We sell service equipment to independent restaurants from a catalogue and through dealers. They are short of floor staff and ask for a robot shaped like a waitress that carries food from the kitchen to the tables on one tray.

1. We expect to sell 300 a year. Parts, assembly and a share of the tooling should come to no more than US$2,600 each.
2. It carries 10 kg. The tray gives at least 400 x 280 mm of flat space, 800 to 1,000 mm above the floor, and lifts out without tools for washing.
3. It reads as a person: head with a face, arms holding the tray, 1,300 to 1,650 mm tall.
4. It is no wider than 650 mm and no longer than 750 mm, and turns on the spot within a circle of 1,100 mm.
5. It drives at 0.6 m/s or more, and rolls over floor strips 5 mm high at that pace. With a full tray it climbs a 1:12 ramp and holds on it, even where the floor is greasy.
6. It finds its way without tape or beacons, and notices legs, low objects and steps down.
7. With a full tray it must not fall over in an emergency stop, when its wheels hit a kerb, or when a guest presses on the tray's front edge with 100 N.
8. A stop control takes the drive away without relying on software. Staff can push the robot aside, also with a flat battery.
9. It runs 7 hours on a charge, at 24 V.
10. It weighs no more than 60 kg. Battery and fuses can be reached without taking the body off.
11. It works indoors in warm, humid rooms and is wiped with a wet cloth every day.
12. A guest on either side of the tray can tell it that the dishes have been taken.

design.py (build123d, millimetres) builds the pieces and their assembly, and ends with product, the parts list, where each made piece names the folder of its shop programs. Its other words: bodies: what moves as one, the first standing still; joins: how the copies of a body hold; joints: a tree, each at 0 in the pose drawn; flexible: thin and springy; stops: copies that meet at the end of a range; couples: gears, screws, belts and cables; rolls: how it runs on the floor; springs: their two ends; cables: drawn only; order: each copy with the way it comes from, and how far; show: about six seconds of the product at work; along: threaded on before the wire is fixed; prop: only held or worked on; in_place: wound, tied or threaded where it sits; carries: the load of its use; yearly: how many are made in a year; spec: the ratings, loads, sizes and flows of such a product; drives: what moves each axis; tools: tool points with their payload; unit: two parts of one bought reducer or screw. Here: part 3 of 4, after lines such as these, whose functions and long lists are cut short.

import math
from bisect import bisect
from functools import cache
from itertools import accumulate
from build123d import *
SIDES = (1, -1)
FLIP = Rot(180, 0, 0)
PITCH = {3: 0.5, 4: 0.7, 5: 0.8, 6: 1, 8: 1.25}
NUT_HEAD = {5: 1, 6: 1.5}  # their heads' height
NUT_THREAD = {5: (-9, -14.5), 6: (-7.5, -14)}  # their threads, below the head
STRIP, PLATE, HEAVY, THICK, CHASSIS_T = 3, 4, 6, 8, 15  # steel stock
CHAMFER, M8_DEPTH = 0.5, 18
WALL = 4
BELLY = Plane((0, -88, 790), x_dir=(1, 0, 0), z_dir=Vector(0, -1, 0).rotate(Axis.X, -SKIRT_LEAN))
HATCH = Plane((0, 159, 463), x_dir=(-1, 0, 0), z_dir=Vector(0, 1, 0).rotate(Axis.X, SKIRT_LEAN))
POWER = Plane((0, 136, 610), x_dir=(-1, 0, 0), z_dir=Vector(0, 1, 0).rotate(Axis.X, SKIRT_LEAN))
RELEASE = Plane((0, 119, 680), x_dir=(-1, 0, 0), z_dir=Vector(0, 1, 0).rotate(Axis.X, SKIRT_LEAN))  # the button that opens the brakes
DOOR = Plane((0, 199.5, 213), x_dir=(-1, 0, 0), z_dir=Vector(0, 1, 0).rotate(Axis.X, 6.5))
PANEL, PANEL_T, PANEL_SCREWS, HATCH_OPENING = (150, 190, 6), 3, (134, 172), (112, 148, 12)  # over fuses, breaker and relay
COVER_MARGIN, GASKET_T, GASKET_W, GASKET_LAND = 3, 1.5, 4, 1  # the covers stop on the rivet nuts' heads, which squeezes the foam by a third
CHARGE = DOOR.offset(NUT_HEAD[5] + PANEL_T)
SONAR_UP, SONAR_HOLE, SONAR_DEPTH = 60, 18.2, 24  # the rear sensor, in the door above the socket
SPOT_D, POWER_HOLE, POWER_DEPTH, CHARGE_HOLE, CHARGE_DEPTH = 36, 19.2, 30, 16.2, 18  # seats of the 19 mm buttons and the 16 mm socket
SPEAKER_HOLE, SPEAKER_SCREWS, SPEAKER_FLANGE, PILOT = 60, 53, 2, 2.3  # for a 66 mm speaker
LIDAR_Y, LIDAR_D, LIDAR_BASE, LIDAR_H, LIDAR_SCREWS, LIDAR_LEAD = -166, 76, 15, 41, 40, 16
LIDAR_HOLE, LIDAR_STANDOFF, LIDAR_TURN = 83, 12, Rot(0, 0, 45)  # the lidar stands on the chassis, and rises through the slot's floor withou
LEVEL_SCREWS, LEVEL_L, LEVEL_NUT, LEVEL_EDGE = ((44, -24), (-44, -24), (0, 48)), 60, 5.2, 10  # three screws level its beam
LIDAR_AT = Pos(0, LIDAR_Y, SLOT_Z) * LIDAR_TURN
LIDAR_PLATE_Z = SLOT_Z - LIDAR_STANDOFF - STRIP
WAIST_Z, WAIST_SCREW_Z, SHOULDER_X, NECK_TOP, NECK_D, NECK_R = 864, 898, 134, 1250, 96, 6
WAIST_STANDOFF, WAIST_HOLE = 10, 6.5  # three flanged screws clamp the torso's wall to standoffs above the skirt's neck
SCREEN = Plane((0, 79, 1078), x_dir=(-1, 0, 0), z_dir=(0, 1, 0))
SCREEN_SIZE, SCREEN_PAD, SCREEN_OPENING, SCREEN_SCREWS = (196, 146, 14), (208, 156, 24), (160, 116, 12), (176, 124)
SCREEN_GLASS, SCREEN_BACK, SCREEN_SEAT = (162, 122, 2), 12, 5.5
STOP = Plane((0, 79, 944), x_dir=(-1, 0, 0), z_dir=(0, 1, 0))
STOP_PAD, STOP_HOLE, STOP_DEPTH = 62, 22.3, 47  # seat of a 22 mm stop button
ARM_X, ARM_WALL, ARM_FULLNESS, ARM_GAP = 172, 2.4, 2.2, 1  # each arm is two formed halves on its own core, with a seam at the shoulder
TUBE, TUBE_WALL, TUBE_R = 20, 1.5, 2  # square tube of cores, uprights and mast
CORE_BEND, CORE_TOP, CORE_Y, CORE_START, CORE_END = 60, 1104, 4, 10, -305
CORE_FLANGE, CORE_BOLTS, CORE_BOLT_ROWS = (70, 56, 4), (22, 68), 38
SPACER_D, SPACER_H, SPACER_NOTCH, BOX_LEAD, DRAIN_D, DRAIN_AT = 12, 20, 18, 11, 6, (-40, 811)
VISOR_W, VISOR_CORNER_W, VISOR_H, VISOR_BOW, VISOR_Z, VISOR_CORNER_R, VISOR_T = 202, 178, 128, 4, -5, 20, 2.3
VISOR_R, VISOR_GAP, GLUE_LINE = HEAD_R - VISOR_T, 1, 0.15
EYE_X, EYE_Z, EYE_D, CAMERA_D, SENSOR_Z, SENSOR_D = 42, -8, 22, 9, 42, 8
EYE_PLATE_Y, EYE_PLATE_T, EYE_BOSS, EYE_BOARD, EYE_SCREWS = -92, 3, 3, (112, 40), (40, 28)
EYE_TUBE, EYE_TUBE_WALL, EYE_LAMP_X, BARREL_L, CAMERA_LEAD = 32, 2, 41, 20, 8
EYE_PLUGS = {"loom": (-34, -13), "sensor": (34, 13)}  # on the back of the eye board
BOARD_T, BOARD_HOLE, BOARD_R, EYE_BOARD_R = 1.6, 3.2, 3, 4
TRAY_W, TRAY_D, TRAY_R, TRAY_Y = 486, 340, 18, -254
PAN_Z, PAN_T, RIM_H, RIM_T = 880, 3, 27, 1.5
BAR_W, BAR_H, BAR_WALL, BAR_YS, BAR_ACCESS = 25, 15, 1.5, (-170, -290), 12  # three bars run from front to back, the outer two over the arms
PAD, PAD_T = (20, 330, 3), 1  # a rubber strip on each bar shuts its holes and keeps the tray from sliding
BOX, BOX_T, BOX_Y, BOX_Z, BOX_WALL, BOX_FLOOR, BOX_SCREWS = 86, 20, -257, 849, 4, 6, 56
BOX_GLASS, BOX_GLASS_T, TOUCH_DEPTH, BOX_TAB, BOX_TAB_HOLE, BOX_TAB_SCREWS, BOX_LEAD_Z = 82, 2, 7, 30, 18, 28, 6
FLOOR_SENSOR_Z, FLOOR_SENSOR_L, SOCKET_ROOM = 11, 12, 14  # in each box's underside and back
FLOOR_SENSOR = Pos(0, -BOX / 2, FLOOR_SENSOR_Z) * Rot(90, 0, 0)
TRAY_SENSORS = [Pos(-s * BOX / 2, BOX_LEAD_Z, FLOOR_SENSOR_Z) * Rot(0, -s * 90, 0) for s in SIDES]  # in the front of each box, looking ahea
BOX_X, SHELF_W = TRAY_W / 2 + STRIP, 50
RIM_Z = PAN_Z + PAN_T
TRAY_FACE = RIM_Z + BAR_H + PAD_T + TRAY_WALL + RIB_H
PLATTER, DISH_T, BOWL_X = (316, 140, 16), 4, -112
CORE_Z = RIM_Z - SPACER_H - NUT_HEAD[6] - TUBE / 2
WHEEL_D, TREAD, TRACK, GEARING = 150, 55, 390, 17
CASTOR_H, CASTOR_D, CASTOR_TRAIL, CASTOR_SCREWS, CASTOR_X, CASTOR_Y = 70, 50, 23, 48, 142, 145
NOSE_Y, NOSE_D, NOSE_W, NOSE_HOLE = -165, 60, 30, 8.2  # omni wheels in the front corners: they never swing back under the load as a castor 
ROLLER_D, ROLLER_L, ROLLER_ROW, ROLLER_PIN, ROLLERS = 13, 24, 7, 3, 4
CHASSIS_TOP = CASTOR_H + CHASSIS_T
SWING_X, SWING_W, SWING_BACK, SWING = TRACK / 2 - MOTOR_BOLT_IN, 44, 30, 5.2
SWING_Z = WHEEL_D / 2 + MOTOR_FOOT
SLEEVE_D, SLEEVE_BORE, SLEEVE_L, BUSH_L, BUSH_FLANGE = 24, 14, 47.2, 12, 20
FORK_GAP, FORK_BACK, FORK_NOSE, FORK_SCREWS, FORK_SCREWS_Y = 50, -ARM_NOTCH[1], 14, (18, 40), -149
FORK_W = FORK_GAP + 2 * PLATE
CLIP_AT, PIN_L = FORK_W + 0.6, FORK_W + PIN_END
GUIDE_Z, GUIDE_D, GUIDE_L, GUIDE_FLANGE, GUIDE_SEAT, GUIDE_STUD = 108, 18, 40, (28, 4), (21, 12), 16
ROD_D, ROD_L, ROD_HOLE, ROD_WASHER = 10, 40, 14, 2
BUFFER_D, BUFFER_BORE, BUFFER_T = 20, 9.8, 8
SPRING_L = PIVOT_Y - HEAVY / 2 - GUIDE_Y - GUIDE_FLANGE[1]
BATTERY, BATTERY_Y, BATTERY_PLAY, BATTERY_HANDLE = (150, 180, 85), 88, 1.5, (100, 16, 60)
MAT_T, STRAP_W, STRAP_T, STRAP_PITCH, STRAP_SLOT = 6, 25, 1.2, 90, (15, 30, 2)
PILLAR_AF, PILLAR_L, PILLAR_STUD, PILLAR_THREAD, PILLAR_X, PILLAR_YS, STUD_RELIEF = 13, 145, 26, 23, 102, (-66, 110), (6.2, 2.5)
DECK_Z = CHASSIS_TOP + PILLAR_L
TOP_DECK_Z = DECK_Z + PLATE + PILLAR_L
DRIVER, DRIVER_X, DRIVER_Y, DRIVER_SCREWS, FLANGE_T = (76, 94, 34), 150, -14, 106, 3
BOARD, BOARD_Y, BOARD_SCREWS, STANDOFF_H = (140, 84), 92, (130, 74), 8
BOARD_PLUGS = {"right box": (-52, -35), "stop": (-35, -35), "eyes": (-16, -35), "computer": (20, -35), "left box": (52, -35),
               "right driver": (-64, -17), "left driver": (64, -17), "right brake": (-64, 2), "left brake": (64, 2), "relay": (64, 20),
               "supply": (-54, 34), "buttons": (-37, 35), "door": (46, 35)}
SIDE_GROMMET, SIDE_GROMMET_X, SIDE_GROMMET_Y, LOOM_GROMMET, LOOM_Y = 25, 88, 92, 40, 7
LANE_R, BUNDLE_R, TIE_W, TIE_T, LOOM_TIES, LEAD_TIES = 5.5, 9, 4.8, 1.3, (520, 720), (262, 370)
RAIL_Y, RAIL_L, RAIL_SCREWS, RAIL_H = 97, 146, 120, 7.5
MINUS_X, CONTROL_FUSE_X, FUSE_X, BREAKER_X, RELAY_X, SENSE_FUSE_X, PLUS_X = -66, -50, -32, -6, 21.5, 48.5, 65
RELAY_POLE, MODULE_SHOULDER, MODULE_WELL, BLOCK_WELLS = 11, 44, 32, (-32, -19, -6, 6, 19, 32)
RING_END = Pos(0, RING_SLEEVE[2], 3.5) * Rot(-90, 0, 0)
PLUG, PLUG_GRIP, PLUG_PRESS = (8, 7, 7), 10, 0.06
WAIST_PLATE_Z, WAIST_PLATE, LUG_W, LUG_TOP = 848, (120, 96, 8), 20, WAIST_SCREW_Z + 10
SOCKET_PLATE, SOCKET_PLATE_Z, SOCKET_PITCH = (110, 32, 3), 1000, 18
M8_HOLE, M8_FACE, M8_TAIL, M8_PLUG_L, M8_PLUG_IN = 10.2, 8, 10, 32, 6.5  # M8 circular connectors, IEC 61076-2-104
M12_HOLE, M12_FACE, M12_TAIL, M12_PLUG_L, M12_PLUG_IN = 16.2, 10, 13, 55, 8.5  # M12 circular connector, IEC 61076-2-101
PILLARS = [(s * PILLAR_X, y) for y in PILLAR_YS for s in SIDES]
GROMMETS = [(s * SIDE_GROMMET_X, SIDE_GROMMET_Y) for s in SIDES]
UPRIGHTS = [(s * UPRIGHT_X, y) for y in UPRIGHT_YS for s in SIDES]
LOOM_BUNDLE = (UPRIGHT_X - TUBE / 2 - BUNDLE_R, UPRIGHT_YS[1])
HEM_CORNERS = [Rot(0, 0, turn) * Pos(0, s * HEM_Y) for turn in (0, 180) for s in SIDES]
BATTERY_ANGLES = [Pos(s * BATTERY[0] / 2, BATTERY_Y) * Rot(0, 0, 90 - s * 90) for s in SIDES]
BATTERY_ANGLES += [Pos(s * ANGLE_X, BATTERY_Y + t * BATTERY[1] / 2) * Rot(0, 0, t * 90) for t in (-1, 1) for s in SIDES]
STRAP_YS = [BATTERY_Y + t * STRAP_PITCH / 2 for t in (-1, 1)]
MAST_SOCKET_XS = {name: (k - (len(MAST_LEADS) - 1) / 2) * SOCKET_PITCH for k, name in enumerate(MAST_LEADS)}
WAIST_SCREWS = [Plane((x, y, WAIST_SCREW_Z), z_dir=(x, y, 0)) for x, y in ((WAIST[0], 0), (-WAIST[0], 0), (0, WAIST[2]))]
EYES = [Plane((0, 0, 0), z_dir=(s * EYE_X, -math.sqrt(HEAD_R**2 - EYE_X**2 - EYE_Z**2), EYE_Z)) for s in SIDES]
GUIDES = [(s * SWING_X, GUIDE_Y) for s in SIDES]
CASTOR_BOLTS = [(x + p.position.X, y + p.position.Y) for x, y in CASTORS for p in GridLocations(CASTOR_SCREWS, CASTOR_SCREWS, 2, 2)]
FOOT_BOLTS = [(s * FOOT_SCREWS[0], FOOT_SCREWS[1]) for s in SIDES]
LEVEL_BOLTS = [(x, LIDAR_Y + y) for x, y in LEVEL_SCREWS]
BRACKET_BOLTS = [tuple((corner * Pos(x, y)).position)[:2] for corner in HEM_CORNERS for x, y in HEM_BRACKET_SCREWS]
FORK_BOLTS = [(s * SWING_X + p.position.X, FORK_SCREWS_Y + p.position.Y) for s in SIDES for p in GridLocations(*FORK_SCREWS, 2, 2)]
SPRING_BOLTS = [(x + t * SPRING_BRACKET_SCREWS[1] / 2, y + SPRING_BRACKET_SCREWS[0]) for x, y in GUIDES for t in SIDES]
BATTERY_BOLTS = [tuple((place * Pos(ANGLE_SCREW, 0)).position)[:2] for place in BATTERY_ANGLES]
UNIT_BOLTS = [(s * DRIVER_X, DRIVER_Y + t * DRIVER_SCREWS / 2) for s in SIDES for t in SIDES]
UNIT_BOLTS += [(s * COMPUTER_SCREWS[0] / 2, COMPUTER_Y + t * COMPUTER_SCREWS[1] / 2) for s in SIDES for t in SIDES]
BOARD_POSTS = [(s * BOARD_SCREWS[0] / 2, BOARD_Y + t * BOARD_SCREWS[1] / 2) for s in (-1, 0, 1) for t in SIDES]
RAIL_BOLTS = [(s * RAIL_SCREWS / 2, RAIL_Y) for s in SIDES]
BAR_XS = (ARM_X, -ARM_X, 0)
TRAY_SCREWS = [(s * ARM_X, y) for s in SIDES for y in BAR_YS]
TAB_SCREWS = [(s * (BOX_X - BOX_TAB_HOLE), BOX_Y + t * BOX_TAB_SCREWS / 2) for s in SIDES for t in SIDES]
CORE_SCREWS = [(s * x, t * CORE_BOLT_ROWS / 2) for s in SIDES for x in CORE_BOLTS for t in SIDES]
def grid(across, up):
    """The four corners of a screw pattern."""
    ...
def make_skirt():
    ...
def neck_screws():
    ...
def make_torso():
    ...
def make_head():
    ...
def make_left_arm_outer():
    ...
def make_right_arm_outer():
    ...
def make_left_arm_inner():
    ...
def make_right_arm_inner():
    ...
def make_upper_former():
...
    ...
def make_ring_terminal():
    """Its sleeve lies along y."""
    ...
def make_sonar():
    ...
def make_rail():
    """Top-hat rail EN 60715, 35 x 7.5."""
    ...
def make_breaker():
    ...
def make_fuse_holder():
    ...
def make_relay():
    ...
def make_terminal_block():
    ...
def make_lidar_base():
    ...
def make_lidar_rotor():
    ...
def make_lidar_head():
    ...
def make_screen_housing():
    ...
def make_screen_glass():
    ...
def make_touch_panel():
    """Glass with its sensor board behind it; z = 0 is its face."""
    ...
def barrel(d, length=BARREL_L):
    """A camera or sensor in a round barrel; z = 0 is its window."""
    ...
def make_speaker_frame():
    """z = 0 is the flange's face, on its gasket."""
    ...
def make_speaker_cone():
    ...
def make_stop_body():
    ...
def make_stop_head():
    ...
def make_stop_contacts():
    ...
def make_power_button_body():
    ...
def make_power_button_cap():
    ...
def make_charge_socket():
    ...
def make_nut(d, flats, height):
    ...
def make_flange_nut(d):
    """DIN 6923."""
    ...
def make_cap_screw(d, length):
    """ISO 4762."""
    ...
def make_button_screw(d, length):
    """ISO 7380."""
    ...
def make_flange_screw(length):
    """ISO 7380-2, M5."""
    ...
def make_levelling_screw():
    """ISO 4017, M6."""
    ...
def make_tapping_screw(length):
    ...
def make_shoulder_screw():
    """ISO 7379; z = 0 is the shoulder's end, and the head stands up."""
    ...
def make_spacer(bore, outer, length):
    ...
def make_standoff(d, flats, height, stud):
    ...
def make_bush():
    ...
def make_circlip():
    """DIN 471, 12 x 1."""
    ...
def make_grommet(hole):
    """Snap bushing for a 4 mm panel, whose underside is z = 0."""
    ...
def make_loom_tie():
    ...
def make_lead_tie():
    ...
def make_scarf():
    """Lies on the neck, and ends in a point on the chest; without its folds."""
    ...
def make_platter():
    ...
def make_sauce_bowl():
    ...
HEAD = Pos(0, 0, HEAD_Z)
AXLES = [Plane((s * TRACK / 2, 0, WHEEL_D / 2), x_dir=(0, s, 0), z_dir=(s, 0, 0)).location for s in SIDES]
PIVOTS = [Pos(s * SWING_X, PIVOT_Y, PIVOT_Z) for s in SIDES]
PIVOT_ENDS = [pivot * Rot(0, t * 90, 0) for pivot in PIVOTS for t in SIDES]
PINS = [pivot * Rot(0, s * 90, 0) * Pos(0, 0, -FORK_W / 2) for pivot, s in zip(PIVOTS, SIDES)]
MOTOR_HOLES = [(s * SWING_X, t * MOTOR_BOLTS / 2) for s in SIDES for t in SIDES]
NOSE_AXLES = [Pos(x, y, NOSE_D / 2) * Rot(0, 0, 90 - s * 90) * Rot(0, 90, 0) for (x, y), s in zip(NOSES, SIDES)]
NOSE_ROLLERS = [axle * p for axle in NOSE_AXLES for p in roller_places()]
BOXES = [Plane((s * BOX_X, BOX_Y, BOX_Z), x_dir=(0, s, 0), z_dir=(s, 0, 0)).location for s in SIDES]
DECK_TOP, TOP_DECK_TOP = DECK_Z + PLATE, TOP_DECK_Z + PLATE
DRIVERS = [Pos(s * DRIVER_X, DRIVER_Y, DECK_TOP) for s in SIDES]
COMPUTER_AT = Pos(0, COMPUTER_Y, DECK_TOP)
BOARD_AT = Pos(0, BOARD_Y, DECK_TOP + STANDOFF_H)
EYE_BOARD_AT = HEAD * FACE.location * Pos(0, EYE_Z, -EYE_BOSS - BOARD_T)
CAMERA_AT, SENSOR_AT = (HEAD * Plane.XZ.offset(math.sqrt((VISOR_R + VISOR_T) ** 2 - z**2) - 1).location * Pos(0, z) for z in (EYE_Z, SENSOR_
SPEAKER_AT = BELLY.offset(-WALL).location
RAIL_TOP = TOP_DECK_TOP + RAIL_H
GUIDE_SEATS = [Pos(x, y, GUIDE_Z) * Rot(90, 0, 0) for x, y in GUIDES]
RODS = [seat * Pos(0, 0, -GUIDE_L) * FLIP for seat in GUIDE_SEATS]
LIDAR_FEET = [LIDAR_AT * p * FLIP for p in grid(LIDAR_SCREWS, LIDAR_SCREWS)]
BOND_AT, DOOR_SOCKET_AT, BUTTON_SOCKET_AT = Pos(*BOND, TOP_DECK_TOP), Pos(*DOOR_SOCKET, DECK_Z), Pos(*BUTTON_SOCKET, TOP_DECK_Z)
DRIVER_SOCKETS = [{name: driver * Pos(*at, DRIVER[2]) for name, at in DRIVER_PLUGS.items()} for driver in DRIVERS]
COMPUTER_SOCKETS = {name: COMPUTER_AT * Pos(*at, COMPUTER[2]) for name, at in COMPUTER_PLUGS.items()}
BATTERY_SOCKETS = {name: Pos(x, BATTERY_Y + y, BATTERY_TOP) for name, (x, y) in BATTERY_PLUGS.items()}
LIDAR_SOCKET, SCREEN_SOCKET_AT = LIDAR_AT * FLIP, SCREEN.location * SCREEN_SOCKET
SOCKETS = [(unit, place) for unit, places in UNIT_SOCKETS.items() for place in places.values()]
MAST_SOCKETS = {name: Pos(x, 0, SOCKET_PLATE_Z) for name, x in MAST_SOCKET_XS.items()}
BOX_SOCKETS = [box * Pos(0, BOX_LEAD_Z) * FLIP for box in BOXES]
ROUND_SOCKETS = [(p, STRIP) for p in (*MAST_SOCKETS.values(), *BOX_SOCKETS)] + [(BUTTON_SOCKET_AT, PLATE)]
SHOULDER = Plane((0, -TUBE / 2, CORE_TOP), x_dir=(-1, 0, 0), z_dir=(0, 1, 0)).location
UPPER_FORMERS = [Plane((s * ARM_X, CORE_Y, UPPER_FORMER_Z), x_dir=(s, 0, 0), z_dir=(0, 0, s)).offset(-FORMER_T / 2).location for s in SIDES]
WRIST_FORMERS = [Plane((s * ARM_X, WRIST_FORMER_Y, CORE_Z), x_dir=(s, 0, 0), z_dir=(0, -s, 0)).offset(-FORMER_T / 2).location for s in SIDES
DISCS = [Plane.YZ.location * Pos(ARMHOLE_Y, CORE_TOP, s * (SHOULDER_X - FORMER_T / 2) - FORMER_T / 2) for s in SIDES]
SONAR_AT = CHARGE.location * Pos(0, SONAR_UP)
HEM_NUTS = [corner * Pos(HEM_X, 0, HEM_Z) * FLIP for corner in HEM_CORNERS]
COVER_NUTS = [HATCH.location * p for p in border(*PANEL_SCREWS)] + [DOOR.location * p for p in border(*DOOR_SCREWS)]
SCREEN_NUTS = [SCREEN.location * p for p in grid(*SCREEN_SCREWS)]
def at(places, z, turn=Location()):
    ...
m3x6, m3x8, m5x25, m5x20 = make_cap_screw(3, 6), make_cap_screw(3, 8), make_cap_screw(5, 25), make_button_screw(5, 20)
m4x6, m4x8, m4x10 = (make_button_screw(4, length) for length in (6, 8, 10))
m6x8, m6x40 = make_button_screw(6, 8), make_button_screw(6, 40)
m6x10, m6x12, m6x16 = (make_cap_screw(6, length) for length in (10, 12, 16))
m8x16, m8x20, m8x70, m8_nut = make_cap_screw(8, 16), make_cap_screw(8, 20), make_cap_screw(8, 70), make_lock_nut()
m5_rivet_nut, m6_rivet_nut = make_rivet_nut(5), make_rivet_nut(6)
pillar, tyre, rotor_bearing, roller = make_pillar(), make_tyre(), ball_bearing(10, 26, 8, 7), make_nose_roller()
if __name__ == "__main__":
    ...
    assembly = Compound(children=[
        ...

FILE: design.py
        *[p * m6x8 for p in at(CASTOR_BOLTS, CASTOR_H - 2, FLIP)],  # Castor screw
        *[p * make_nose_wheel() for p in NOSE_AXLES],  # Nose wheel
        *[p * roller for p in NOSE_ROLLERS],  # Nose roller
        *[p * ring(8.2, 12, -NOSE_W / 2, NOSE_W / 2) for p in NOSE_AXLES],  # Nose sleeve
        *[p * turn * Pos(0, 0, NOSE_W / 2) * make_spacer(8.4, 16, (FORK_GAP - NOSE_W) / 2) for p in NOSE_AXLES for turn in (Location(), FLIP)],  # Nose spacer
        *[p * Pos(0, 0, FORK_W / 2) * m8x70 for p in NOSE_AXLES],  # Nose bolt
        *[p * FLIP * Pos(0, 0, FORK_W / 2) * m8_nut for p in NOSE_AXLES],  # Nose nut
        Rot(0, 0, 90) * make_anti_tip_foot(),  # Anti-tip foot-1
        *[p * m6x16 for p in at(FOOT_BOLTS, CASTOR_H - PLATE, FLIP)],  # Foot screw
        *[p * make_skirt_bracket() for p in HEM_CORNERS],  # Skirt bracket
        *[p * m6x10 for p in at(BRACKET_BOLTS, CASTOR_H - PLATE, FLIP)],  # Bracket screw
        *[Pos(s * SWING_X, 0) * make_pivot_fork() for s in SIDES],  # Pivot fork
        *[p * make_button_screw(6, 12) for p in at(FORK_BOLTS, CASTOR_H - PLATE, FLIP)],  # Fork screw
        *[p * Rot(0, 0, 90) * make_swing_arm() for p in PIVOTS],  # Swing arm
        *[p * Rot(0, 90, 0) * make_pivot_sleeve() for p in PIVOTS],  # Pivot sleeve
        *[p * Pos(0, 0, SLEEVE_L / 2) * make_bush() for p in PIVOT_ENDS],  # Pivot bush
        *[p * make_pivot_pin() for p in PINS],  # Pivot pin
        *[p * Pos(0, 0, CLIP_AT + 0.05) * make_circlip() for p in PINS],  # Circlip
        *[p * make_shoulder_screw() for p in RODS],  # Shoulder screw
        *[p * Pos(0, 0, ROD_L - ROD_WASHER) * ring(10.5, 20, 0, ROD_WASHER) for p in RODS],  # Buffer washer
        *[p * Pos(0, 0, z) * ring(BUFFER_BORE, BUFFER_D, 0, BUFFER_T) for z in (ROD_L - ROD_WASHER - BUFFER_T, 0) for p in RODS],  # Buffer
        *[p * make_spring_guide() for p in GUIDE_SEATS],  # Spring guide
        *[p * Pos(0, 0, -GUIDE_FLANGE[1] - SPRING_L) * make_suspension_spring() for p in GUIDE_SEATS],  # Suspension spring
        *[p * make_spring_bracket() for p in at(GUIDES, CHASSIS_TOP, Rot(0, 0, 90))],  # Spring bracket
        *[p * m6x12 for p in at(SPRING_BOLTS, CHASSIS_TOP + PLATE)],  # Spring bracket screw
        *[p * Pos(0, 0, PLATE) * make_flange_nut(8) for p in GUIDE_SEATS],  # Guide nut
        *[p * make_motor_bracket() for p in AXLES],  # Motor bracket
        *[p * make_motor_cover() for p in AXLES],  # Motor cover
        *[p * make_motor_brake() for p in AXLES],  # Motor brake
        *[p * make_motor_encoder() for p in AXLES],  # Motor encoder
        *[p * make_motor_case() for p in AXLES],  # Motor case
        *[p * make_motor_stator() for p in AXLES],  # Motor stator
        *[p * make_motor_rotor() for p in AXLES],  # Motor rotor
        *[p * Pos(0, 0, z) * rotor_bearing for p in AXLES for z in (-38, 0)],  # Rotor bearing
        *[p * make_motor_shield() for p in AXLES],  # Motor shield
        *[p * make_motor_planets() for p in AXLES],  # Planet stages
        *[p * make_motor_ring_gear() for p in AXLES],  # Ring gear
        *[p * Pos(0, 0, -50) * ball_bearing(80, 100, 10, 22) for p in AXLES],  # Inner hub bearing
        *[p * Pos(0, 0, 14) * ball_bearing(60, 78, 10, 18) for p in AXLES],  # Outer hub bearing
        *[p * make_hub_seal() for p in AXLES],  # Hub seal
        *[p * make_inner_hub() for p in AXLES],  # Inner hub
        *[p * make_outer_hub() for p in AXLES],  # Outer hub
        *[p * tyre for p in AXLES],  # Tyre
        *[p * m8x20 for p in at(MOTOR_HOLES, SWING_Z + HEAVY)],  # Motor screw

        *[Pos(s * SWING_X, 0, SWING_Z - 6 - THICK) * make_motor_nut_plate() for s in SIDES],  # Motor nut plate
        Pos(0, BATTERY_Y, CHASSIS_TOP) * make_battery_mat(),  # Battery mat-1
        Pos(0, BATTERY_Y, CHASSIS_TOP + MAT_T) * make_battery(),  # Battery-1
        *[Pos(0, 0, CHASSIS_TOP) * p * make_battery_angle() for p in BATTERY_ANGLES],  # Battery angle
        *[Pos(0, y, CASTOR_H) * make_battery_strap() for y in STRAP_YS],  # Battery strap
        *[p * m6x10 for p in at(BATTERY_BOLTS, CHASSIS_TOP + STRIP)],  # Battery screw
        *[p * pillar for p in at(PILLARS, CHASSIS_TOP) + at(PILLARS, DECK_TOP)],  # Pillar
        *[p * m8_nut for p in at(PILLARS, CASTOR_H, FLIP)],  # Pillar nut
        Pos(0, 0, DECK_Z) * make_driver_deck(),  # Driver deck-1
        *[p * make_servo_driver() for p in DRIVERS],  # Servo driver
        COMPUTER_AT * make_computer(),  # Computer-1
        *[p * m4x8 for p in at(UNIT_BOLTS, DECK_TOP + FLANGE_T)],  # Unit screw
        *[p * make_plug() for unit, p in SOCKETS],  # Plug
        *[p * make_standoff(3, 5.5, STANDOFF_H, 6) for p in at(BOARD_POSTS, DECK_TOP)],  # Standoff
        BOARD_AT * make_control_board(),  # Control board-1
        *[p * m3x6 for p in at(BOARD_POSTS, DECK_TOP + STANDOFF_H + BOARD_T)],  # Board screw
        *[p * make_grommet(SIDE_GROMMET) for p in at(GROMMETS, DECK_Z) + at(GROMMETS, TOP_DECK_Z)],  # Side grommet
        *[Pos(0, LOOM_Y, z) * make_grommet(LOOM_GROMMET) for z in (TOP_DECK_Z, WAIST_PLATE_Z)],  # Loom grommet
        Pos(0, 0, TOP_DECK_Z) * make_top_deck(),  # Top deck-1
        *[p * m8x16 for p in at(PILLARS, TOP_DECK_TOP)],  # Tower screw
        *[p * make_upright() for p in at(UPRIGHTS, TOP_DECK_TOP)],  # Upright
        Pos(0, 0, WAIST_PLATE_Z) * make_waist_plate(),  # Waist plate-1
        *[p * make_mast_tube() for p in at(UPRIGHTS[:2], WAIST_PLATE_Z + PLATE)],  # Mast tube
        SHOULDER * Pos(0, 0, -THICK) * make_shoulder_bar(),  # Shoulder bar-1
        Pos(0, 0, SOCKET_PLATE_Z) * make_socket_plate(),  # Socket plate-1
        *[p * make_round_socket() for p, panel in ROUND_SOCKETS],  # Round socket
        *[p * Pos(0, 0, panel) * make_nut(10, 12, 2.5) for p, panel in ROUND_SOCKETS],  # Round socket nut
        *[p * Pos(0, 0, M8_FACE - M8_PLUG_IN) * make_round_plug() for p, panel in ROUND_SOCKETS],  # Round plug
        DOOR_SOCKET_AT * make_door_socket(),  # Door socket-1
        DOOR_SOCKET_AT * Pos(0, 0, PLATE) * make_nut(16, 19, 3),  # Door socket nut-1
        DOOR_SOCKET_AT * Pos(0, 0, M12_FACE - M12_PLUG_IN) * make_door_plug(),  # Door plug-1
        *[Pos(*UPRIGHTS[2], z) * make_loom_tie() for z in LOOM_TIES],  # Loom tie
        *[Pos(*pillar_at, z) * Rot(0, 90 - s * 90, 0) * make_lead_tie() for z in LEAD_TIES for pillar_at, s in zip(PILLARS[2:], SIDES)],  # Lead tie
        Pos(0, RAIL_Y, TOP_DECK_TOP) * make_rail(),  # Rail-1
        *[p * m4x6 for p in at(RAIL_BOLTS, TOP_DECK_TOP + 1)],  # Rail screw
        *[Pos(x, RAIL_Y, RAIL_TOP) * make_terminal_block() for x in (MINUS_X, PLUS_X)],  # Terminal block
        Pos(FUSE_X, RAIL_Y, RAIL_TOP) * make_fuse_holder(),  # Fuse holder-1
        Pos(BREAKER_X, RAIL_Y, RAIL_TOP) * make_breaker(),  # Breaker-1
        Pos(CONTROL_FUSE_X, RAIL_Y, RAIL_TOP) * make_fuse_holder(),  # Control fuse holder-1
        Pos(RELAY_X, RAIL_Y, RAIL_TOP) * make_relay(),  # Drive relay-1
        Pos(SENSE_FUSE_X, RAIL_Y, RAIL_TOP) * make_fuse_holder(),  # Sense fuse holder-1
        BOND_AT * make_ring_terminal(),  # Ring terminal-1
        BOND_AT * Pos(0, 0, 1) * make_cap_screw(5, 8),  # Bond screw-1
        Location() * make_skirt(),  # Skirt-1
        *[p * m5_rivet_nut for p in HEM_NUTS + COVER_NUTS + SCREEN_NUTS],  # Shell nut
        *[p * Pos(0, 0, NUT_HEAD[5] + PLATE) * m5x20 for p in HEM_NUTS],  # Hem screw
        LIDAR_AT * make_lidar_base(),  # Lidar base-1
        LIDAR_AT * make_lidar_rotor(),  # Lidar rotor-1
        LIDAR_AT * make_lidar_head(),  # Lidar head-1
        *[p * make_standoff(3, 5.5, LIDAR_STANDOFF, 6) for p in LIDAR_FEET],  # Lidar standoff
        Pos(0, LIDAR_Y, LIDAR_PLATE_Z) * make_lidar_plate(),  # Lidar plate-1
        *[p * Pos(0, 0, LIDAR_STANDOFF + STRIP) * m3x8 for p in LIDAR_FEET],  # Lidar screw
        *[p * make_levelling_screw() for p in at(LEVEL_BOLTS, LIDAR_PLATE_Z + STRIP)],  # Levelling screw
        *[p * make_nut(6, 10, LEVEL_NUT) for p in at(LEVEL_BOLTS, LIDAR_PLATE_Z, FLIP) + at(LEVEL_BOLTS, CHASSIS_TOP)],  # Levelling nut
        BELLY.location * make_speaker_grille(),  # Speaker grille-1
        SPEAKER_AT * make_speaker_frame(),  # Speaker frame-1
        SPEAKER_AT * make_speaker_cone(),  # Speaker cone-1
        *[SPEAKER_AT * p * Pos(0, 0, -SPEAKER_FLANGE) * FLIP * make_tapping_screw(13) for p in grid(SPEAKER_SCREWS, SPEAKER_SCREWS)],  # Speaker screw
        POWER.location * make_power_button_body(),  # Power button body-1
        POWER.location * make_power_button_cap(),  # Power button cap-1
        POWER.offset(-WALL - 3).location * make_nut(19, 22, 3),  # Power button nut-1
        RELEASE.location * make_power_button_body(),  # Release button body-1
        RELEASE.location * make_power_button_cap(),  # Release button cap-1
        RELEASE.offset(-WALL - 3).location * make_nut(19, 22, 3),  # Release button nut-1
        SONAR_AT * make_sonar(),  # Rear sensor-1
        SONAR_AT * Pos(0, 0, -PANEL_T - 4) * make_nut(18, 24, 4),  # Rear sensor nut-1
        CHARGE.location * make_charge_socket(),  # Charging socket-1
        CHARGE.offset(-PANEL_T - 3).location * make_nut(16, 19, 3),  # Charging socket nut-1
        HATCH.offset(NUT_HEAD[5]).location * make_service_panel(),  # Service panel-1
        DOOR.offset(NUT_HEAD[5]).location * make_battery_door(),  # Battery door-1
        HATCH.offset(NUT_HEAD[5] - GASKET_T).location * make_panel_gasket(),  # Panel gasket-1
        DOOR.offset(NUT_HEAD[5] - GASKET_T).location * make_door_gasket(),  # Door gasket-1
        *[p * Pos(0, 0, NUT_HEAD[5] + PANEL_T) * make_flange_screw(20) for p in COVER_NUTS],  # Panel screw
        Location() * make_torso(),  # Torso-1
        *[plane.offset(-WALL - WAIST_STANDOFF).location * make_standoff(5, 8, WAIST_STANDOFF, 8) for plane in WAIST_SCREWS],  # Waist standoff
        *[plane.location * make_flange_screw(10) for plane in WAIST_SCREWS],  # Waist screw
        STOP.location * ring(STOP_HOLE, STOP_PAD - 2, 0, 1),  # Stop plate-1
        STOP.offset(1).location * make_stop_body(),  # Stop button body-1
        STOP.offset(1).location * make_stop_head(),  # Stop button head-1
        STOP.offset(-WALL - 6).location * make_nut(22, 26, 6),  # Stop button nut-1
        STOP.offset(1).location * make_stop_contacts(),  # Stop button contacts-1
        SCREEN.location * make_screen_housing(),  # Screen housing-1
        SCREEN.offset(SCREEN_SIZE[2]).location * make_screen_glass(),  # Screen glass-1
        *[p * Pos(0, 0, SCREEN_SEAT) * m5x20 for p in SCREEN_NUTS],  # Screen screw
        HEAD * make_head(),  # Head-1
        Pos(0, 0, NECK_TOP + WALL) * make_neck_ring(),  # Neck ring-1
        *[Pos(0, 0, NECK_TOP + WALL + HEAVY) * p * m5x25 for p in neck_screws()],  # Neck screw
        *[Pos(0, 0, NECK_TOP - WALL) * p * FLIP * make_flange_nut(5) for p in neck_screws()],  # Neck nut
        HEAD * make_visor(),  # Visor-1
        *[HEAD * eye.offset(VISOR_R + VISOR_T).location * make_eye_lens() for eye in EYES],  # Eye lens
        HEAD * make_eye_bracket(),  # Eye bracket-1
        CAMERA_AT * barrel(CAMERA_D),  # Camera-1
        SENSOR_AT * barrel(SENSOR_D),  # Presence sensor-1
        EYE_BOARD_AT * make_eye_board(),  # Eye board-1
        *[EYE_BOARD_AT * p * FLIP * make_tapping_screw(9.5) for p in grid(*EYE_SCREWS)],  # Eye board screw
        Pos(ARM_X, 0, 0) * make_left_arm_inner(),  # Left arm inner shell-1
        Pos(ARM_X, 0, 0) * make_left_arm_outer(),  # Left arm outer shell-1
        Pos(-ARM_X, 0, 0) * make_right_arm_inner(),  # Right arm inner shell-1
        Pos(-ARM_X, 0, 0) * make_right_arm_outer(),  # Right arm outer shell-1
        Location() * make_left_arm_core(),  # Left arm core-1
        Location() * make_right_arm_core(),  # Right arm core-1
        *[SHOULDER * Pos(-s * sum(CORE_BOLTS) / 2, 0) * make_core_flange() for s in SIDES],  # Core flange
        *[p * make_upper_former() for p in UPPER_FORMERS],  # Upper former
        *[p * make_wrist_former() for p in WRIST_FORMERS],  # Wrist former
        *[p * make_shoulder_disc() for p in DISCS],  # Shoulder disc
        *[SHOULDER * Pos(-x, z, PLATE) * m6x12 for x, z in CORE_SCREWS],  # Core screw
        *[p * m6_rivet_nut for p in at(TRAY_SCREWS, CORE_Z + TUBE / 2)],  # Core nut
        *[p * make_spacer(6.4, SPACER_D, SPACER_H) for p in at(TRAY_SCREWS, RIM_Z - SPACER_H)],  # Tray spacer
        Pos(0, TRAY_Y, PAN_Z) * make_tray_pan(),  # Tray pan-1
        Pos(0, TRAY_Y, RIM_Z) * make_tray_rim(),  # Tray rim-1
        *[Pos(x, TRAY_Y, RIM_Z + BAR_H / 2) * make_tray_bar() for x in BAR_XS],  # Tray bar
        *[Pos(s * (BOX_X - BOX_TAB_HOLE), BOX_Y, RIM_Z) * Rot(0, 0, 90 - s * 90) * make_box_shelf() for s in SIDES],  # Box shelf
        *[p * m6x40 for p in at(TRAY_SCREWS, RIM_Z + BAR_WALL)],  # Tray screw
        *[Pos(x, TRAY_Y, RIM_Z + BAR_H) * make_bar_strip() for x in BAR_XS],  # Bar strip
        Pos(0, TRAY_Y, RIM_Z + BAR_H + PAD_T) * make_tray(),  # Tray-1
        *[Pos(s * BOX_X, BOX_Y, BOX_Z) * Rot(0, 0, 90 - s * 90) * make_box_bracket() for s in SIDES],  # Box bracket
        BOXES[0] * make_left_side_box(),  # Left side box-1
        BOXES[1] * make_right_side_box(),  # Right side box-1
        *[p * Pos(0, 0, BOX_T) * make_touch_panel() for p in BOXES],  # Touch panel
        *[p * Pos(t * BOX_SCREWS / 2, 0, -STRIP) * FLIP * m4x10 for p in BOXES for t in SIDES],  # Box screw
        *[p * FLOOR_SENSOR * barrel(SENSOR_D, FLOOR_SENSOR_L) for p in BOXES],  # Floor sensor
        *[p * sensor * barrel(SENSOR_D, FLOOR_SENSOR_L) for p, sensor in zip(BOXES, TRAY_SENSORS)],  # Tray sensor
        *[p * m4x10 for p in at(TAB_SCREWS, PAN_Z - STRIP, FLIP)],  # Tab screw
        Location() * make_scarf(),  # Scarf-1
        Pos(0, TRAY_Y, TRAY_FACE) * make_platter(),  # Platter-1
        Pos(BOWL_X, TRAY_Y, TRAY_FACE + DISH_T) * make_sauce_bowl(),  # Sauce bowl-1
    ])


# ---------------------------------------------------------------- wiring

def lead(d, colour, *corners, start="frame"):
    """A cable along straight runs, each corner rounded to 4.5 diameters or more, as far as its runs allow."""
    points = [p.position if isinstance(p, Location) else Vector(p) for p in corners]
    runs = [b - a for a, b in zip(points, points[1:])]
    wants = [0, *(4.5 * d * max(math.tan(math.radians(a.get_angle(b)) / 2), 0.5) for a, b in zip(runs, runs[1:])), 0]
    shares = [min(1, run.length / (a + b + 0.01)) for run, a, b in zip(runs, wants, wants[1:])]
    cuts = [0, *(want * min(a, b) for want, a, b in zip(wants[1:], shares, shares[1:])), 0]
    through = []
    for a, b, run, before, after in zip(points, points[1:], runs, cuts, cuts[1:]):
        way = run.normalized()
        for p in [a + way * before, b - way * after][:1 + (run.length - before - after > 1)]:
            through.append(["frame" if through else start, [round(v, 1) for v in p], [round(v, 3) for v in way]])
    through[-1][1] = [round(v, 1) for v in points[-1]]
    return {"d": d, "finish": f"{colour} rubber", "through": through}


def rise(place, height):
    """Straight out of a terminal, along its z."""
    return [place, place * Pos(0, 0, height)]


def plugged(socket, height):
    return rise(socket * Pos(0, 0, PLUG_GRIP), height)


def header(name, height):
    return rise(BOARD_AT * Pos(*BOARD_PLUGS[name], BOARD_T), height)


def well(x, y, height):
    return rise(Pos(x, RAIL_Y + y, RAIL_TOP + MODULE_SHOULDER - 8), height)


def abreast(middle, r, turn, *levels):
    """One of the places round the middle of a bundle, at each level."""
    return [Vector(middle) + Vector(r, 0, z).rotate(Axis.Z, turn) for z in levels]


def lane(side, turn, *levels):
    """Through the decks' side grommets."""
    return abreast((side * SIDE_GROMMET_X, SIDE_GROMMET_Y), LANE_R, turn, *levels)


def loom(turn, top=900):
    """Up through the top deck, along the upright that it is tied to, and back under the waist plate's grommet."""
    points = [*abreast((0, LOOM_Y), 10, turn, 355, 410), *abreast(LOOM_BUNDLE, LANE_R, turn, 490, 750)]
    return points + abreast((0, LOOM_Y), 10, turn, 825, top) * (top > WAIST_PLATE_Z)


def motor_leads(k, hand, side):
    """Phases and encoder to the driver; the brake has a lead of its own, to the board."""
    wall = side * (TRACK / 2 - 67)
    return [lead(7, "black", (wall, 0, 128), (side * 90, 0, 128), *lane(side, 90 - side * 90, 128, 312), *plugged(DRIVER_SOCKETS[k]["motor"], 36)[::-1], start=f"{hand} swing"),
            lead(3, "orange", (wall, 0, 140), (side * 90, 0, 140), *lane(side, 90, 140, 300), *header(f"{hand} brake", 58)[::-1], start=f"{hand} swing")]


def to_mast(name, turn):
    """With the loom, and up into the back of a socket."""
    return [*loom(turn), *rise(MAST_SOCKETS[name] * FLIP * Pos(0, 0, M8_TAIL), 25)[::-1]]


def screwed(socket, height):
    """Out of the round plug that sits in the socket."""
    return rise(socket * Pos(0, 0, M8_FACE - M8_PLUG_IN + M8_PLUG_L), height)


def box_leads(k, name, side, turn):
    """To the mast; over the core and along its outer side to the box; and inside the box."""
    beside, over, box = side * (ARM_X + TUBE / 2 + 5), CORE_TOP + 19, BOXES[k]
    return [lead(3.5, "black", *header(name, 70), *to_mast(name, turn)),
            lead(3.5, "black", *screwed(MAST_SOCKETS[name], 22), (side * 62, 28, 1080), (side * 90, 28, over), (side * 112, CORE_Y, over), (side * 140, CORE_Y, over),
                 (beside, CORE_Y, CORE_TOP - 25), (beside, CORE_Y, BOX_Z + BOX_LEAD_Z), (beside, BOX_Y, BOX_Z + BOX_LEAD_Z), screwed(BOX_SOCKETS[k], 0)[0]),
            lead(2, "grey", box * Pos(0, BOX_LEAD_Z, M8_TAIL), box * Pos(0, BOX_LEAD_Z, BOX_T - TOUCH_DEPTH)),
            lead(2, "grey", *[box * Pos(0, y, M8_TAIL - 1.5) for y in (BOX_LEAD_Z - 2.5, -8)], box * Pos(0, -20, FLOOR_SENSOR_Z),
                 box * FLOOR_SENSOR * Pos(0, 0, -FLOOR_SENSOR_L)),
            lead(2, "grey", *[box * Pos(-side * x, BOX_LEAD_Z, M8_TAIL - 1.5) for x in (2.5, 11)], box * Pos(-side * 20, BOX_LEAD_Z, FLOOR_SENSOR_Z),
                 box * TRAY_SENSORS[k] * Pos(0, 0, -FLOOR_SENSOR_L))]


def to_head(name, x, end):
    return [*screwed(MAST_SOCKETS[name], 20), (x, 24, 1085), (x, 24, 1170), (x / 2, 4, 1220), (x / 2, 4, end.position.Z), end]


FRONT, BACK = -MODULE_WELL, MODULE_WELL
EYE_HEADERS = {name: EYE_BOARD_AT * Pos(*at) * FLIP for name, at in EYE_PLUGS.items()}
CHARGE_BACK, POWER_BACK = CHARGE.offset(-CHARGE_DEPTH).location * FLIP, POWER.offset(-POWER_DEPTH).location * FLIP
DOOR_TAIL, DOOR_LEAD = DOOR_SOCKET_AT * FLIP * Pos(0, 0, M12_TAIL), DOOR_SOCKET_AT * Pos(0, 0, M12_FACE - M12_PLUG_IN + M12_PLUG_L)
CABLES = [
    lead(4, "red", *plugged(BATTERY_SOCKETS["plus"], 20), *lane(-1, 300, 206, 470), *well(FUSE_X, FRONT, 44)[::-1]),
    lead(4, "black", *plugged(BATTERY_SOCKETS["minus"], 20), *lane(-1, 0, 206, 452), *well(MINUS_X, BLOCK_WELLS[4], 26)[::-1]),
    lead(4, "green", *rise(BOND_AT * RING_END, 16), (MINUS_X, 38, 450), *well(MINUS_X, FRONT, 24)[::-1]),
    lead(4, "red", *well(FUSE_X, BACK, 30), *well(BREAKER_X, BACK, 30)[::-1]),
    lead(4, "red", *well(BREAKER_X, FRONT, 30), *well(RELAY_X, FRONT, 30)[::-1]),
    lead(4, "red", *well(RELAY_X, BACK, 48), *well(PLUS_X, BACK, 48)[::-1]),
    lead(4, "red", *well(PLUS_X, BLOCK_WELLS[3], 32), *well(SENSE_FUSE_X, BACK, 32)[::-1]),
    lead(3.5, "red", *well(PLUS_X, BLOCK_WELLS[4], 50), *lane(1, 60, 476, 337), *plugged(DRIVER_SOCKETS[0]["plus"], 59)[::-1]),
    lead(3.5, "red", *well(PLUS_X, FRONT, 76), (MINUS_X, RAIL_Y + FRONT, 502), *lane(-1, 180, 502, 347), *plugged(DRIVER_SOCKETS[1]["plus"], 69)[::-1]),
    lead(3.5, "black", *well(MINUS_X, BACK, 88), *lane(1, 300, 514, 347), *plugged(DRIVER_SOCKETS[0]["minus"], 69)[::-1]),
    lead(3.5, "black", *well(MINUS_X, BLOCK_WELLS[3], 52), *lane(-1, 240, 478, 337), *plugged(DRIVER_SOCKETS[1]["minus"], 59)[::-1]),
    lead(4, "red", *well(FUSE_X, FRONT, 24), (FUSE_X + 6, RAIL_Y + FRONT, 488), (CONTROL_FUSE_X - 6, RAIL_Y + FRONT, 488), *well(CONTROL_FUSE_X, FRONT, 24)[::-1]),
    lead(2.5, "red", *well(CONTROL_FUSE_X, BACK, 62), *lane(-1, 120, 488, 345), *header("supply", 85)[::-1]),
    lead(2.5, "black", *well(MINUS_X, BLOCK_WELLS[1], 34), *lane(-1, 60, 460, 330), *header("supply", 60)[::-1]),
    lead(4, "grey", *header("relay", 68), *lane(1, 240, 345, 458), *well(RELAY_X + RELAY_POLE, FRONT, 32)[::-1]),
    lead(1.6, "red", *header("relay", 82), *lane(1, 0, 352, 466), *well(SENSE_FUSE_X, FRONT, 40)[::-1]),
    lead(4, "grey", *header("buttons", 104), *rise(BUTTON_SOCKET_AT * FLIP * Pos(0, 0, M8_TAIL), 21)[::-1]),
    lead(4, "grey", *screwed(BUTTON_SOCKET_AT, 25), (40, 128, 545), (70, 104, 640), (70, 64, 640), (50, 64, 545), (0, 64, 545), *rise(POWER_BACK, 42)[::-1]),
    lead(4, "orange", *rise(POWER_BACK, 24), *rise(RELEASE.offset(-POWER_DEPTH).location * FLIP, 22)[::-1]),
    *motor_leads(0, "left", 1),
    *motor_leads(1, "right", -1),
    lead(4, "grey", *header("left driver", 80), *plugged(DRIVER_SOCKETS[0]["bus"], 46)[::-1]),
    lead(4, "grey", *header("right driver", 80), *plugged(DRIVER_SOCKETS[1]["bus"], 46)[::-1]),
    lead(5, "grey", *header("computer", 66), *plugged(COMPUTER_SOCKETS["board"], 21)[::-1]),
    lead(4, "yellow", *header("stop", 70), *to_mast("stop", 141)),
    lead(4, "yellow", *screwed(MAST_SOCKETS["stop"], 24), *[(MAST_SOCKET_XS["stop"], 42, z) for z in (1057.5, 1022)], (-5, 42, 988), (-5, 42, STOP.origin.Z + 20)),
    lead(4, "grey", *header("eyes", 70), *to_mast("eyes", 90)),
    lead(4, "grey", *to_head("eyes", 8, EYE_HEADERS["loom"] * Pos(0, 0, 40)), EYE_HEADERS["loom"]),
    lead(3, "grey", *rise(EYE_HEADERS["sensor"], 20), *rise(SENSOR_AT * Pos(0, 0, -BARREL_L) * FLIP, 24)[::-1]),
    *box_leads(0, "left box", 1, 39),
    *box_leads(1, "right box", -1, 193),
    lead(3.5, "black", *plugged(COMPUTER_SOCKETS["camera"], 25), *to_mast("camera", 296)),
    lead(3.5, "black", *to_head("camera", 0, CAMERA_AT * Pos(0, 0, -BARREL_L))),
    lead(6, "black", *plugged(COMPUTER_SOCKETS["screen"], 22), *loom(244), (0, 24, 980), *plugged(SCREEN_SOCKET_AT, 33)[::-1]),
    lead(3, "black", *plugged(COMPUTER_SOCKETS["speaker"], 16), (-62, -20, 303), (30, -20, 325), *to_mast("speaker", 347)),
    lead(3, "black", *screwed(MAST_SOCKETS["speaker"], 24), *[(MAST_SOCKET_XS["speaker"], -52, z) for z in (1057.5, 835)], *rise(SPEAKER_AT * Pos(25, 0, -21) * FLIP, 22)[::-1]),
    lead(4, "black", *plugged(COMPUTER_SOCKETS["lidar"], 22), *lane(1, 180, 311, 208), (50, -55, 208), (30, -95, 112), *plugged(LIDAR_SOCKET, 28)[::-1]),
    lead(3, "black", *rise(DOOR_TAIL, 16), *plugged(BATTERY_SOCKETS["charge"], 15)[::-1]),
    lead(3, "grey", *rise(DOOR_TAIL, 14), *lane(1, 120, 203, 318), *header("door", 74)[::-1]),
    lead(5, "black", *rise(DOOR_LEAD, 26), (68, 166, 312), (68, 172, 204), (28, 178, 204), (28, 178, 296), (-56, 176, 296), (-56, 172, 212), *rise(CHARGE_BACK, 22)[::-1]),
    lead(2, "grey", *rise(CHARGE_BACK, 22), *rise(SONAR_AT * Pos(0, 0, -SONAR_DEPTH) * FLIP, 16)[::-1]),
]


# ---------------------------------------------------------------- the product

def copies(name, *numbers):
    """The copies with those numbers; one number alone means all up to it."""
    return [f"{name}-{k}" for k in (range(1, numbers[0] + 1) if len(numbers) == 1 else numbers)]


def put(names, way, travel):
    return {"put": [names] if isinstance(names, str) else names, "from": [round(v, 4) for v in way], "travel": travel}


def group(name, first, *steps):
    return {"group": name, "steps": [{"put": [first] if isinstance(first, str) else first}, *steps]}


def made(folder, material, finish):
    return {"folder": folder, "material": material, "finish": finish}


def bought(name, material, finish, grams, *threads):
    return {"bought": name, "material": material, "finish": finish, "grams": grams} | ({"threads": list(threads)} if threads else {})


def thread(male, d, pitch, start, end, x=0, y=0):
    return {"male": male, "d": d, "pitch": pitch, "from": [x, y, start], "to": [x, y, end]}


UP, DOWN, LEFT, RIGHT, AHEAD, BEHIND = Vector(0, 0, 1), Vector(0, 0, -1), Vector(1, 0, 0), Vector(-1, 0, 0), Vector(0, -1, 0), Vector(0, 1, 0)
STEEL, S355, ZINC, BLACK, WHITE, ALUMINIUM = "mild steel S235", "structural steel S355", "zinc steel", "black paint", "white paint", "plain aluminium"
HUB_MOTOR = "geared hub motor 150 x 55, brushless 24 V 200 W, planetary gearbox 17:1, with spring brake 0.25 N m, 24 V 6 W, and encoder"
CASTOR = "plate swivel castor with 50 mm rubber wheel, 70 high, 40 kg"
OMNI_WHEEL = "double-row omni wheel 60 x 30, aluminium hub, 8 rubber rollers, on a sleeve for an M8 bolt, 30 kg"
LIDAR = "lidar sensor 360 degrees, 25 m, 5 V 2.5 W, with brushless spindle motor"
SPEAKER = "loudspeaker 66 mm with gasket for rear mounting, 4 ohm, 5 W"
STOP_BUTTON = "emergency stop switch 22 mm with mushroom head and hexagon nut, twist release, 2 NC"
POWER_BUTTON = "latching power switch, 19 mm flush push button, 36 V 5 A"

RELEASE_BUTTON = "momentary switch, 19 mm flush push button, 36 V 5 A"
CHARGE_SOCKET = "charging socket, 16 mm panel connector, 3 pins, 125 V, 7 A"
ROUND_SOCKET = "circular connector M8, panel socket, rear mount, IP67, 30 V, 3 A"
M12_SOCKET = "circular connector M12, panel socket with 8 contacts, rear mount, IP67, 30 V, 2 A"
SONAR = "ultrasonic distance sensor M18 with nut, 0.03 to 3 m, pulse output, 5 V 0.1 W"
TOUCH_SCREEN = "touch screen 8 inch, 1024 x 768, 12 V 6 W, panel mount with slotted holes"
MOTOR_FIXED = ("Motor bracket", "Motor cover", "Motor brake", "Motor encoder", "Motor case", "Motor stator", "Motor shield", "Planet stages", "Inner hub bearing", "Outer hub bearing", "Hub seal")
MOTOR_WHEEL = ("Ring gear", "Inner hub", "Outer hub", "Tyre")
RAIL_MODULES = ["Terminal block-1", "Control fuse holder-1", "Fuse holder-1", "Breaker-1", "Drive relay-1", "Sense fuse holder-1", "Terminal block-2"]
HANDS = list(zip((1, 2), ("left", "right"), SIDES))
NOSE_TYRES = {k: copies("Nose roller", 2 * ROLLERS * k)[-2 * ROLLERS:] for k in (1, 2)}
ROTOR_BEARINGS = {k: copies("Rotor bearing", 2 * k - 1, 2 * k) for k in (1, 2)}

product = {
    "name": "Waitress delivery robot",
    "yearly": 300,
    "pieces": {
        "Skirt": made("skirt", "PA6", WHITE),
        "Torso": made("torso", "PA6", WHITE),
        "Head": made("head", "PA6", WHITE),
        **{f"{hand} arm {half} shell": made(f"{hand.lower()}_arm_{half}", "ABS", WHITE) for hand in ("Left", "Right") for half in ("inner", "outer")},
        "Visor": made("visor", "acrylic", "#0a0c16 plastic"),
        "Eye lens": made("eye_lens", "acrylic", "#e8f0ff plastic"),
        "Eye bracket": made("eye_bracket", "PA12", "black plastic"),
        "Eye board": made("eye_board", "FR4", "green plastic"),
        "Neck ring": made("neck_ring", STEEL, ZINC),
        "Speaker grille": made("speaker_grille", "PA12", "black plastic"),
        "Service panel": made("service_panel", "ABS", "#0a0c16 plastic"),
        "Battery door": made("battery_door", "ABS", "white plastic"),
        "Panel gasket": made("panel_gasket", "foam", "black rubber"),
        "Door gasket": made("door_gasket", "foam", "black rubber"),
        "Lidar plate": made("lidar_plate", STEEL, ZINC),
        "Tray": made("tray", "ABS", "black plastic"),
        "Tray rim": made("tray_rim", "stainless steel 304", "stainless steel"),
        "Tray bar": made("tray_bar", "stainless steel 304", "stainless steel"),
        "Bar strip": made("bar_strip", "rubber EPDM", "black rubber"),
        "Box shelf": made("box_shelf", "stainless steel 304", "stainless steel"),
        "Tray pan": made("tray_pan", "ABS", "black plastic"),
        "Left side box": made("left_side_box", "aluminium 6061-T6", ALUMINIUM),
        "Right side box": made("right_side_box", "aluminium 6061-T6", ALUMINIUM),
        "Box bracket": made("box_bracket", STEEL, BLACK),
        "Chassis plate": made("chassis_plate", STEEL, ZINC),
        "Skirt bracket": made("skirt_bracket", S355, ZINC),
        "Anti-tip foot": made("anti_tip_foot", S355, BLACK),
        "Spring bracket": made("spring_bracket", STEEL, ZINC),
        "Pivot fork": made("pivot_fork", STEEL, ZINC),
        "Motor nut plate": made("motor_nut_plate", STEEL, ZINC),
        "Swing arm": made("swing_arm", S355, ZINC),
        "Pivot sleeve": made("pivot_sleeve", STEEL, ZINC),
        "Pivot pin": made("pivot_pin", "stainless steel 303", "stainless steel"),
        "Spring guide": made("spring_guide", "free-cutting steel 11SMnPb30", ZINC) | {"threads": [thread(True, 8, PITCH[8], STUD_RELIEF[1], GUIDE_STUD), thread(False, 8, PITCH[8], -GUIDE_L, M8_DEPTH - GUIDE_L)]},
        "Suspension spring": made("suspension_spring", "spring steel", "blackened steel"),
        "Battery mat": made("battery_mat", "foam", "black rubber"),
        "Battery angle": made("battery_angle", STEEL, ZINC),
        "Pillar": made("pillar", "free-cutting steel 11SMnPb30", ZINC) | {"threads": [thread(True, 8, PITCH[8], -STUD_RELIEF[1], -PILLAR_STUD), thread(False, 8, PITCH[8], PILLAR_L, PILLAR_L - M8_DEPTH)]},
        "Driver deck": made("driver_deck", STEEL, ZINC),
        "Control board": made("control_board", "FR4", "green plastic"),
        "Top deck": made("top_deck", STEEL, BLACK),
        "Upright": made("upright", S355, BLACK),
        "Waist plate": made("waist_plate", S355, BLACK),
        "Mast tube": made("mast_tube", S355, BLACK),
        "Shoulder bar": made("shoulder_bar", S355, BLACK),
        "Left arm core": made("left_arm_core", S355, BLACK),
        "Right arm core": made("right_arm_core", S355, BLACK),
        "Core flange": made("core_flange", S355, BLACK),
        "Socket plate": made("socket_plate", S355, BLACK),
        "Upper former": made("upper_former", "ABS", "white plastic"),
        "Wrist former": made("wrist_former", "ABS", "white plastic"),
        "Shoulder disc": made("shoulder_disc", "ABS", "white plastic"),
        "Motor bracket": bought(HUB_MOTOR, "aluminium", ALUMINIUM, 165),
        "Motor cover": bought(HUB_MOTOR, "PA6", "grey plastic", 15),
        "Motor brake": bought(HUB_MOTOR, "steel", ZINC, 300),
        "Motor encoder": bought(HUB_MOTOR, "FR4", "green plastic", 10),
        "Motor case": bought(HUB_MOTOR, "aluminium", ALUMINIUM, 290),
        "Motor stator": bought(HUB_MOTOR, "electrical steel and copper", "copper", 480),
        "Motor rotor": bought(HUB_MOTOR, "steel", "blackened steel", 260),
        "Rotor bearing": bought(HUB_MOTOR, "bearing steel", "steel", 19),
        "Motor shield": bought(HUB_MOTOR, "aluminium", ALUMINIUM, 150),
        "Planet stages": bought(HUB_MOTOR, "hardened steel", "steel", 150),
        "Ring gear": bought(HUB_MOTOR, "hardened steel", "blackened steel", 190),
        "Inner hub bearing": bought(HUB_MOTOR, "bearing steel", "steel", 150),
        "Outer hub bearing": bought(HUB_MOTOR, "bearing steel", "steel", 105),
        "Hub seal": bought(HUB_MOTOR, "rubber NBR", "black rubber", 17),
        "Inner hub": bought(HUB_MOTOR, "aluminium", ALUMINIUM, 170),
        "Outer hub": bought(HUB_MOTOR, "aluminium", ALUMINIUM, 270),
        "Tyre": bought(HUB_MOTOR, "rubber CR", "black rubber", 240),
        "Castor plate": bought(CASTOR, ZINC, ZINC, 86),
        "Castor fork": bought(CASTOR, ZINC, ZINC, 93),
        "Castor wheel": bought(CASTOR, "rubber", "grey", 33),
        "Nose wheel": bought(OMNI_WHEEL, "aluminium", ALUMINIUM, 75),
        "Nose roller": bought(OMNI_WHEEL, "rubber", "grey", 3),
        "Nose sleeve": bought(OMNI_WHEEL, ZINC, ZINC, 14),
        "Nose spacer": bought("aluminium round spacer M8 x 10, plain, outside 16", "aluminium", ALUMINIUM, 4),
        "Battery": bought("lithium battery pack 24 V 30 Ah, 40 A, of 7 x 6 cells 21700, with protection board (BMS), thermistor and a fused, diode-blocked charging port", "lithium cells in ABS", "blue plastic", 3800),
        "Battery strap": bought("lashing strap 25 x 600 with cam buckle, 1 kN", "fabric", "black fabric", 45),
        "Servo driver": bought("brushless servo driver 24 V, 10 A, 30 A peak, RS-485, separate logic supply, encoder input and safe torque off input", "aluminium", "dark grey paint", 280),
        "Computer": bought("fanless computer 12 V 12 W, with wireless network, inertial sensor and audio amplifier", "aluminium", "black paint", 750),
        "Plug": bought("keyed, latching crimp plug for the unit's socket, 45 A on power", "PA6", "green plastic", 3),
        "Round socket": bought(ROUND_SOCKET, "brass, nickel plated", "nickel", 5, thread(True, 10, 0.75, 0, M8_FACE), thread(False, 8, 1, M8_FACE, 1)),
        "Round socket nut": bought(ROUND_SOCKET, "brass, nickel plated", "nickel", 1, thread(False, 10, 0.75, 0, 2.5)),
        "Round plug": bought("circular cable plug M8, straight, moulded, IP67, 30 V, 3 A", "PA6", "black plastic", 5, thread(True, 8, 1, M8_PLUG_IN, 0)),
        "Door socket": bought(M12_SOCKET, "brass, nickel plated", "nickel", 20, thread(True, 16, 1.5, 0, M12_FACE), thread(False, 12, 1, M12_FACE, 1)),
        "Door socket nut": bought(M12_SOCKET, "brass, nickel plated", "nickel", 2.8, thread(False, 16, 1.5, 0, 3)),
        "Door plug": bought("circular cable plug M12, straight, with 8 pins, IP67, 30 V, 2 A", "PA6", "black plastic", 23, thread(True, 12, 1, M12_PLUG_IN, 0)),
        "Ring terminal": bought("crimp ring terminal M5, 4 to 6 mm2", "copper", "copper", 3),
        "Rail": bought("DIN rail 35 x 7.5, 146 long", ZINC, ZINC, 50),
        "Terminal block": bought("DIN rail terminal block, 6 ways, 41 A", "PA6", "blue plastic", 35),
        "Fuse holder": bought("DIN rail fuse holder 10 x 38 with 32 A fuse", "PA6", "white plastic", 65),
        "Control fuse holder": bought("DIN rail fuse holder 10 x 38 with 6 A fuse", "PA6", "white plastic", 65),
        "Sense fuse holder": bought("DIN rail fuse holder 10 x 38 with 0.5 A fuse", "PA6", "white plastic", 65),
        "Breaker": bought("DIN rail circuit breaker, 1 pole, C 25 A, 60 V DC", "PA6", "white plastic", 115),
        "Drive relay": bought("DIN rail power relay, 40 A DC contacts, coil 24 V 4 W", "PA6", "grey plastic", 220),
        "Lidar base": bought(LIDAR, "ABS", "black plastic", 120, *[thread(False, 3, PITCH[3], 0, 8, p.position.X, p.position.Y) for p in grid(LIDAR_SCREWS, LIDAR_SCREWS)]),
        "Lidar rotor": bought(LIDAR, "steel", "steel", 20),
        "Lidar head": bought(LIDAR, "ABS", "black plastic", 50),
        "Speaker frame": bought(SPEAKER, ZINC, ZINC, 135),
        "Speaker cone": bought(SPEAKER, "paper", "black paper", 2.2),
        "Power button body": bought(POWER_BUTTON, "stainless steel 304", "stainless steel", 21.6, thread(True, 19, 1, 0, -16)),
        "Power button cap": bought(POWER_BUTTON, "stainless steel 304", "stainless steel", 3.6),
        "Power button nut": bought(POWER_BUTTON, "nickel brass", "nickel", 4.2, thread(False, 19, 1, 0, 3)),
        "Release button body": bought(RELEASE_BUTTON, "stainless steel 304", "stainless steel", 21.6, thread(True, 19, 1, 0, -16)),
        "Release button cap": bought(RELEASE_BUTTON, "stainless steel 304", "stainless steel", 3.6),
        "Release button nut": bought(RELEASE_BUTTON, "nickel brass", "nickel", 4.2, thread(False, 19, 1, 0, 3)),
        "Rear sensor": bought(SONAR, "PBT", "white plastic", 12, thread(True, 18, 1, 0, -SONAR_DEPTH)),
        "Rear sensor nut": bought(SONAR, "PBT", "black plastic", 1.5, thread(False, 18, 1, 0, 4)),
        **{name: bought("time-of-flight distance sensor in an 8 mm barrel, 8 x 8 zones over 60 degrees, switch output, 12 V 0.3 W", "ABS", "#30101c plastic", 2)
           for name in ("Floor sensor", "Tray sensor")},
        "Charging socket": bought(CHARGE_SOCKET, "zinc alloy, nickel plated", "nickel", 12, thread(True, 16, 1, 0, -12)),
        "Charging socket nut": bought(CHARGE_SOCKET, "nickel brass", "nickel", 2, thread(False, 16, 1, 0, 3)),
        "Stop plate": bought("legend plate 60 mm for a 22 mm stop button, yellow", "PC", "yellow plastic", 3),
        "Stop button body": bought(STOP_BUTTON, "PA6", "black plastic", 14, thread(True, 22, 1.5, -0.5, -13)),
        "Stop button head": bought(STOP_BUTTON, "PA6", "red plastic", 14),
        "Stop button nut": bought(STOP_BUTTON, "PA6", "grey plastic", 4, thread(False, 22, 1.5, 0, 6)),
        "Stop button contacts": bought(STOP_BUTTON, "PA6", "grey plastic", 28),
        "Screen housing": bought(TOUCH_SCREEN, "ABS", "black plastic", 420),
        "Screen glass": bought(TOUCH_SCREEN, "glass", "#14233c plastic", 100),
        "Touch panel": bought("capacitive touch switch, glass 82 x 82, lit, 12 V 0.3 W", "glass", "#8fa3b8 plastic", 55),
        "Camera": bought("USB camera in a 9 mm barrel, 5 V 0.5 W", "aluminium", "black paint", 4),
        "Presence sensor": bought("infrared presence sensor in an 8 mm barrel, 5 V", "ABS", "#30101c plastic", 2),
        "Pivot bush": bought("flanged composite bush 12 x 14 x 12, flange 20", "mild steel strip with sintered bronze and PTFE lining", "tin-plated steel", 4.9),
        "Circlip": bought("shaft circlip DIN 471 12 x 1, groove 11.5 x 1.1", "spring steel", "blackened spring steel", 0.5) | {"flexible": True},
        "Shoulder screw": bought("shoulder screw 10 x 40, M8, ISO 7379, 12.9", "alloy steel 12.9", "blackened steel", 39, thread(True, 8, PITCH[8], -2.8, -13)),
        "Buffer": bought("rubber buffer washer 10 x 20 x 8", "rubber NR", "black rubber", 2.2),
        "Shell nut": bought("blind rivet nut M5, flat head, sheet 3-5.5, steel", ZINC, ZINC, 2.2, thread(False, 5, PITCH[5], *NUT_THREAD[5])),
        "Core nut": bought("blind rivet nut M6, flat head, sheet 0.5-3, steel", ZINC, ZINC, 4.3, thread(False, 6, PITCH[6], *NUT_THREAD[6])),
        "Tray spacer": bought("aluminium round spacer M6 x 20, plain, outside 12", "aluminium", ALUMINIUM, 4.4),
        "Scarf": bought("neck scarf, folded and knotted", "fabric", "#b0141e fabric", 25),
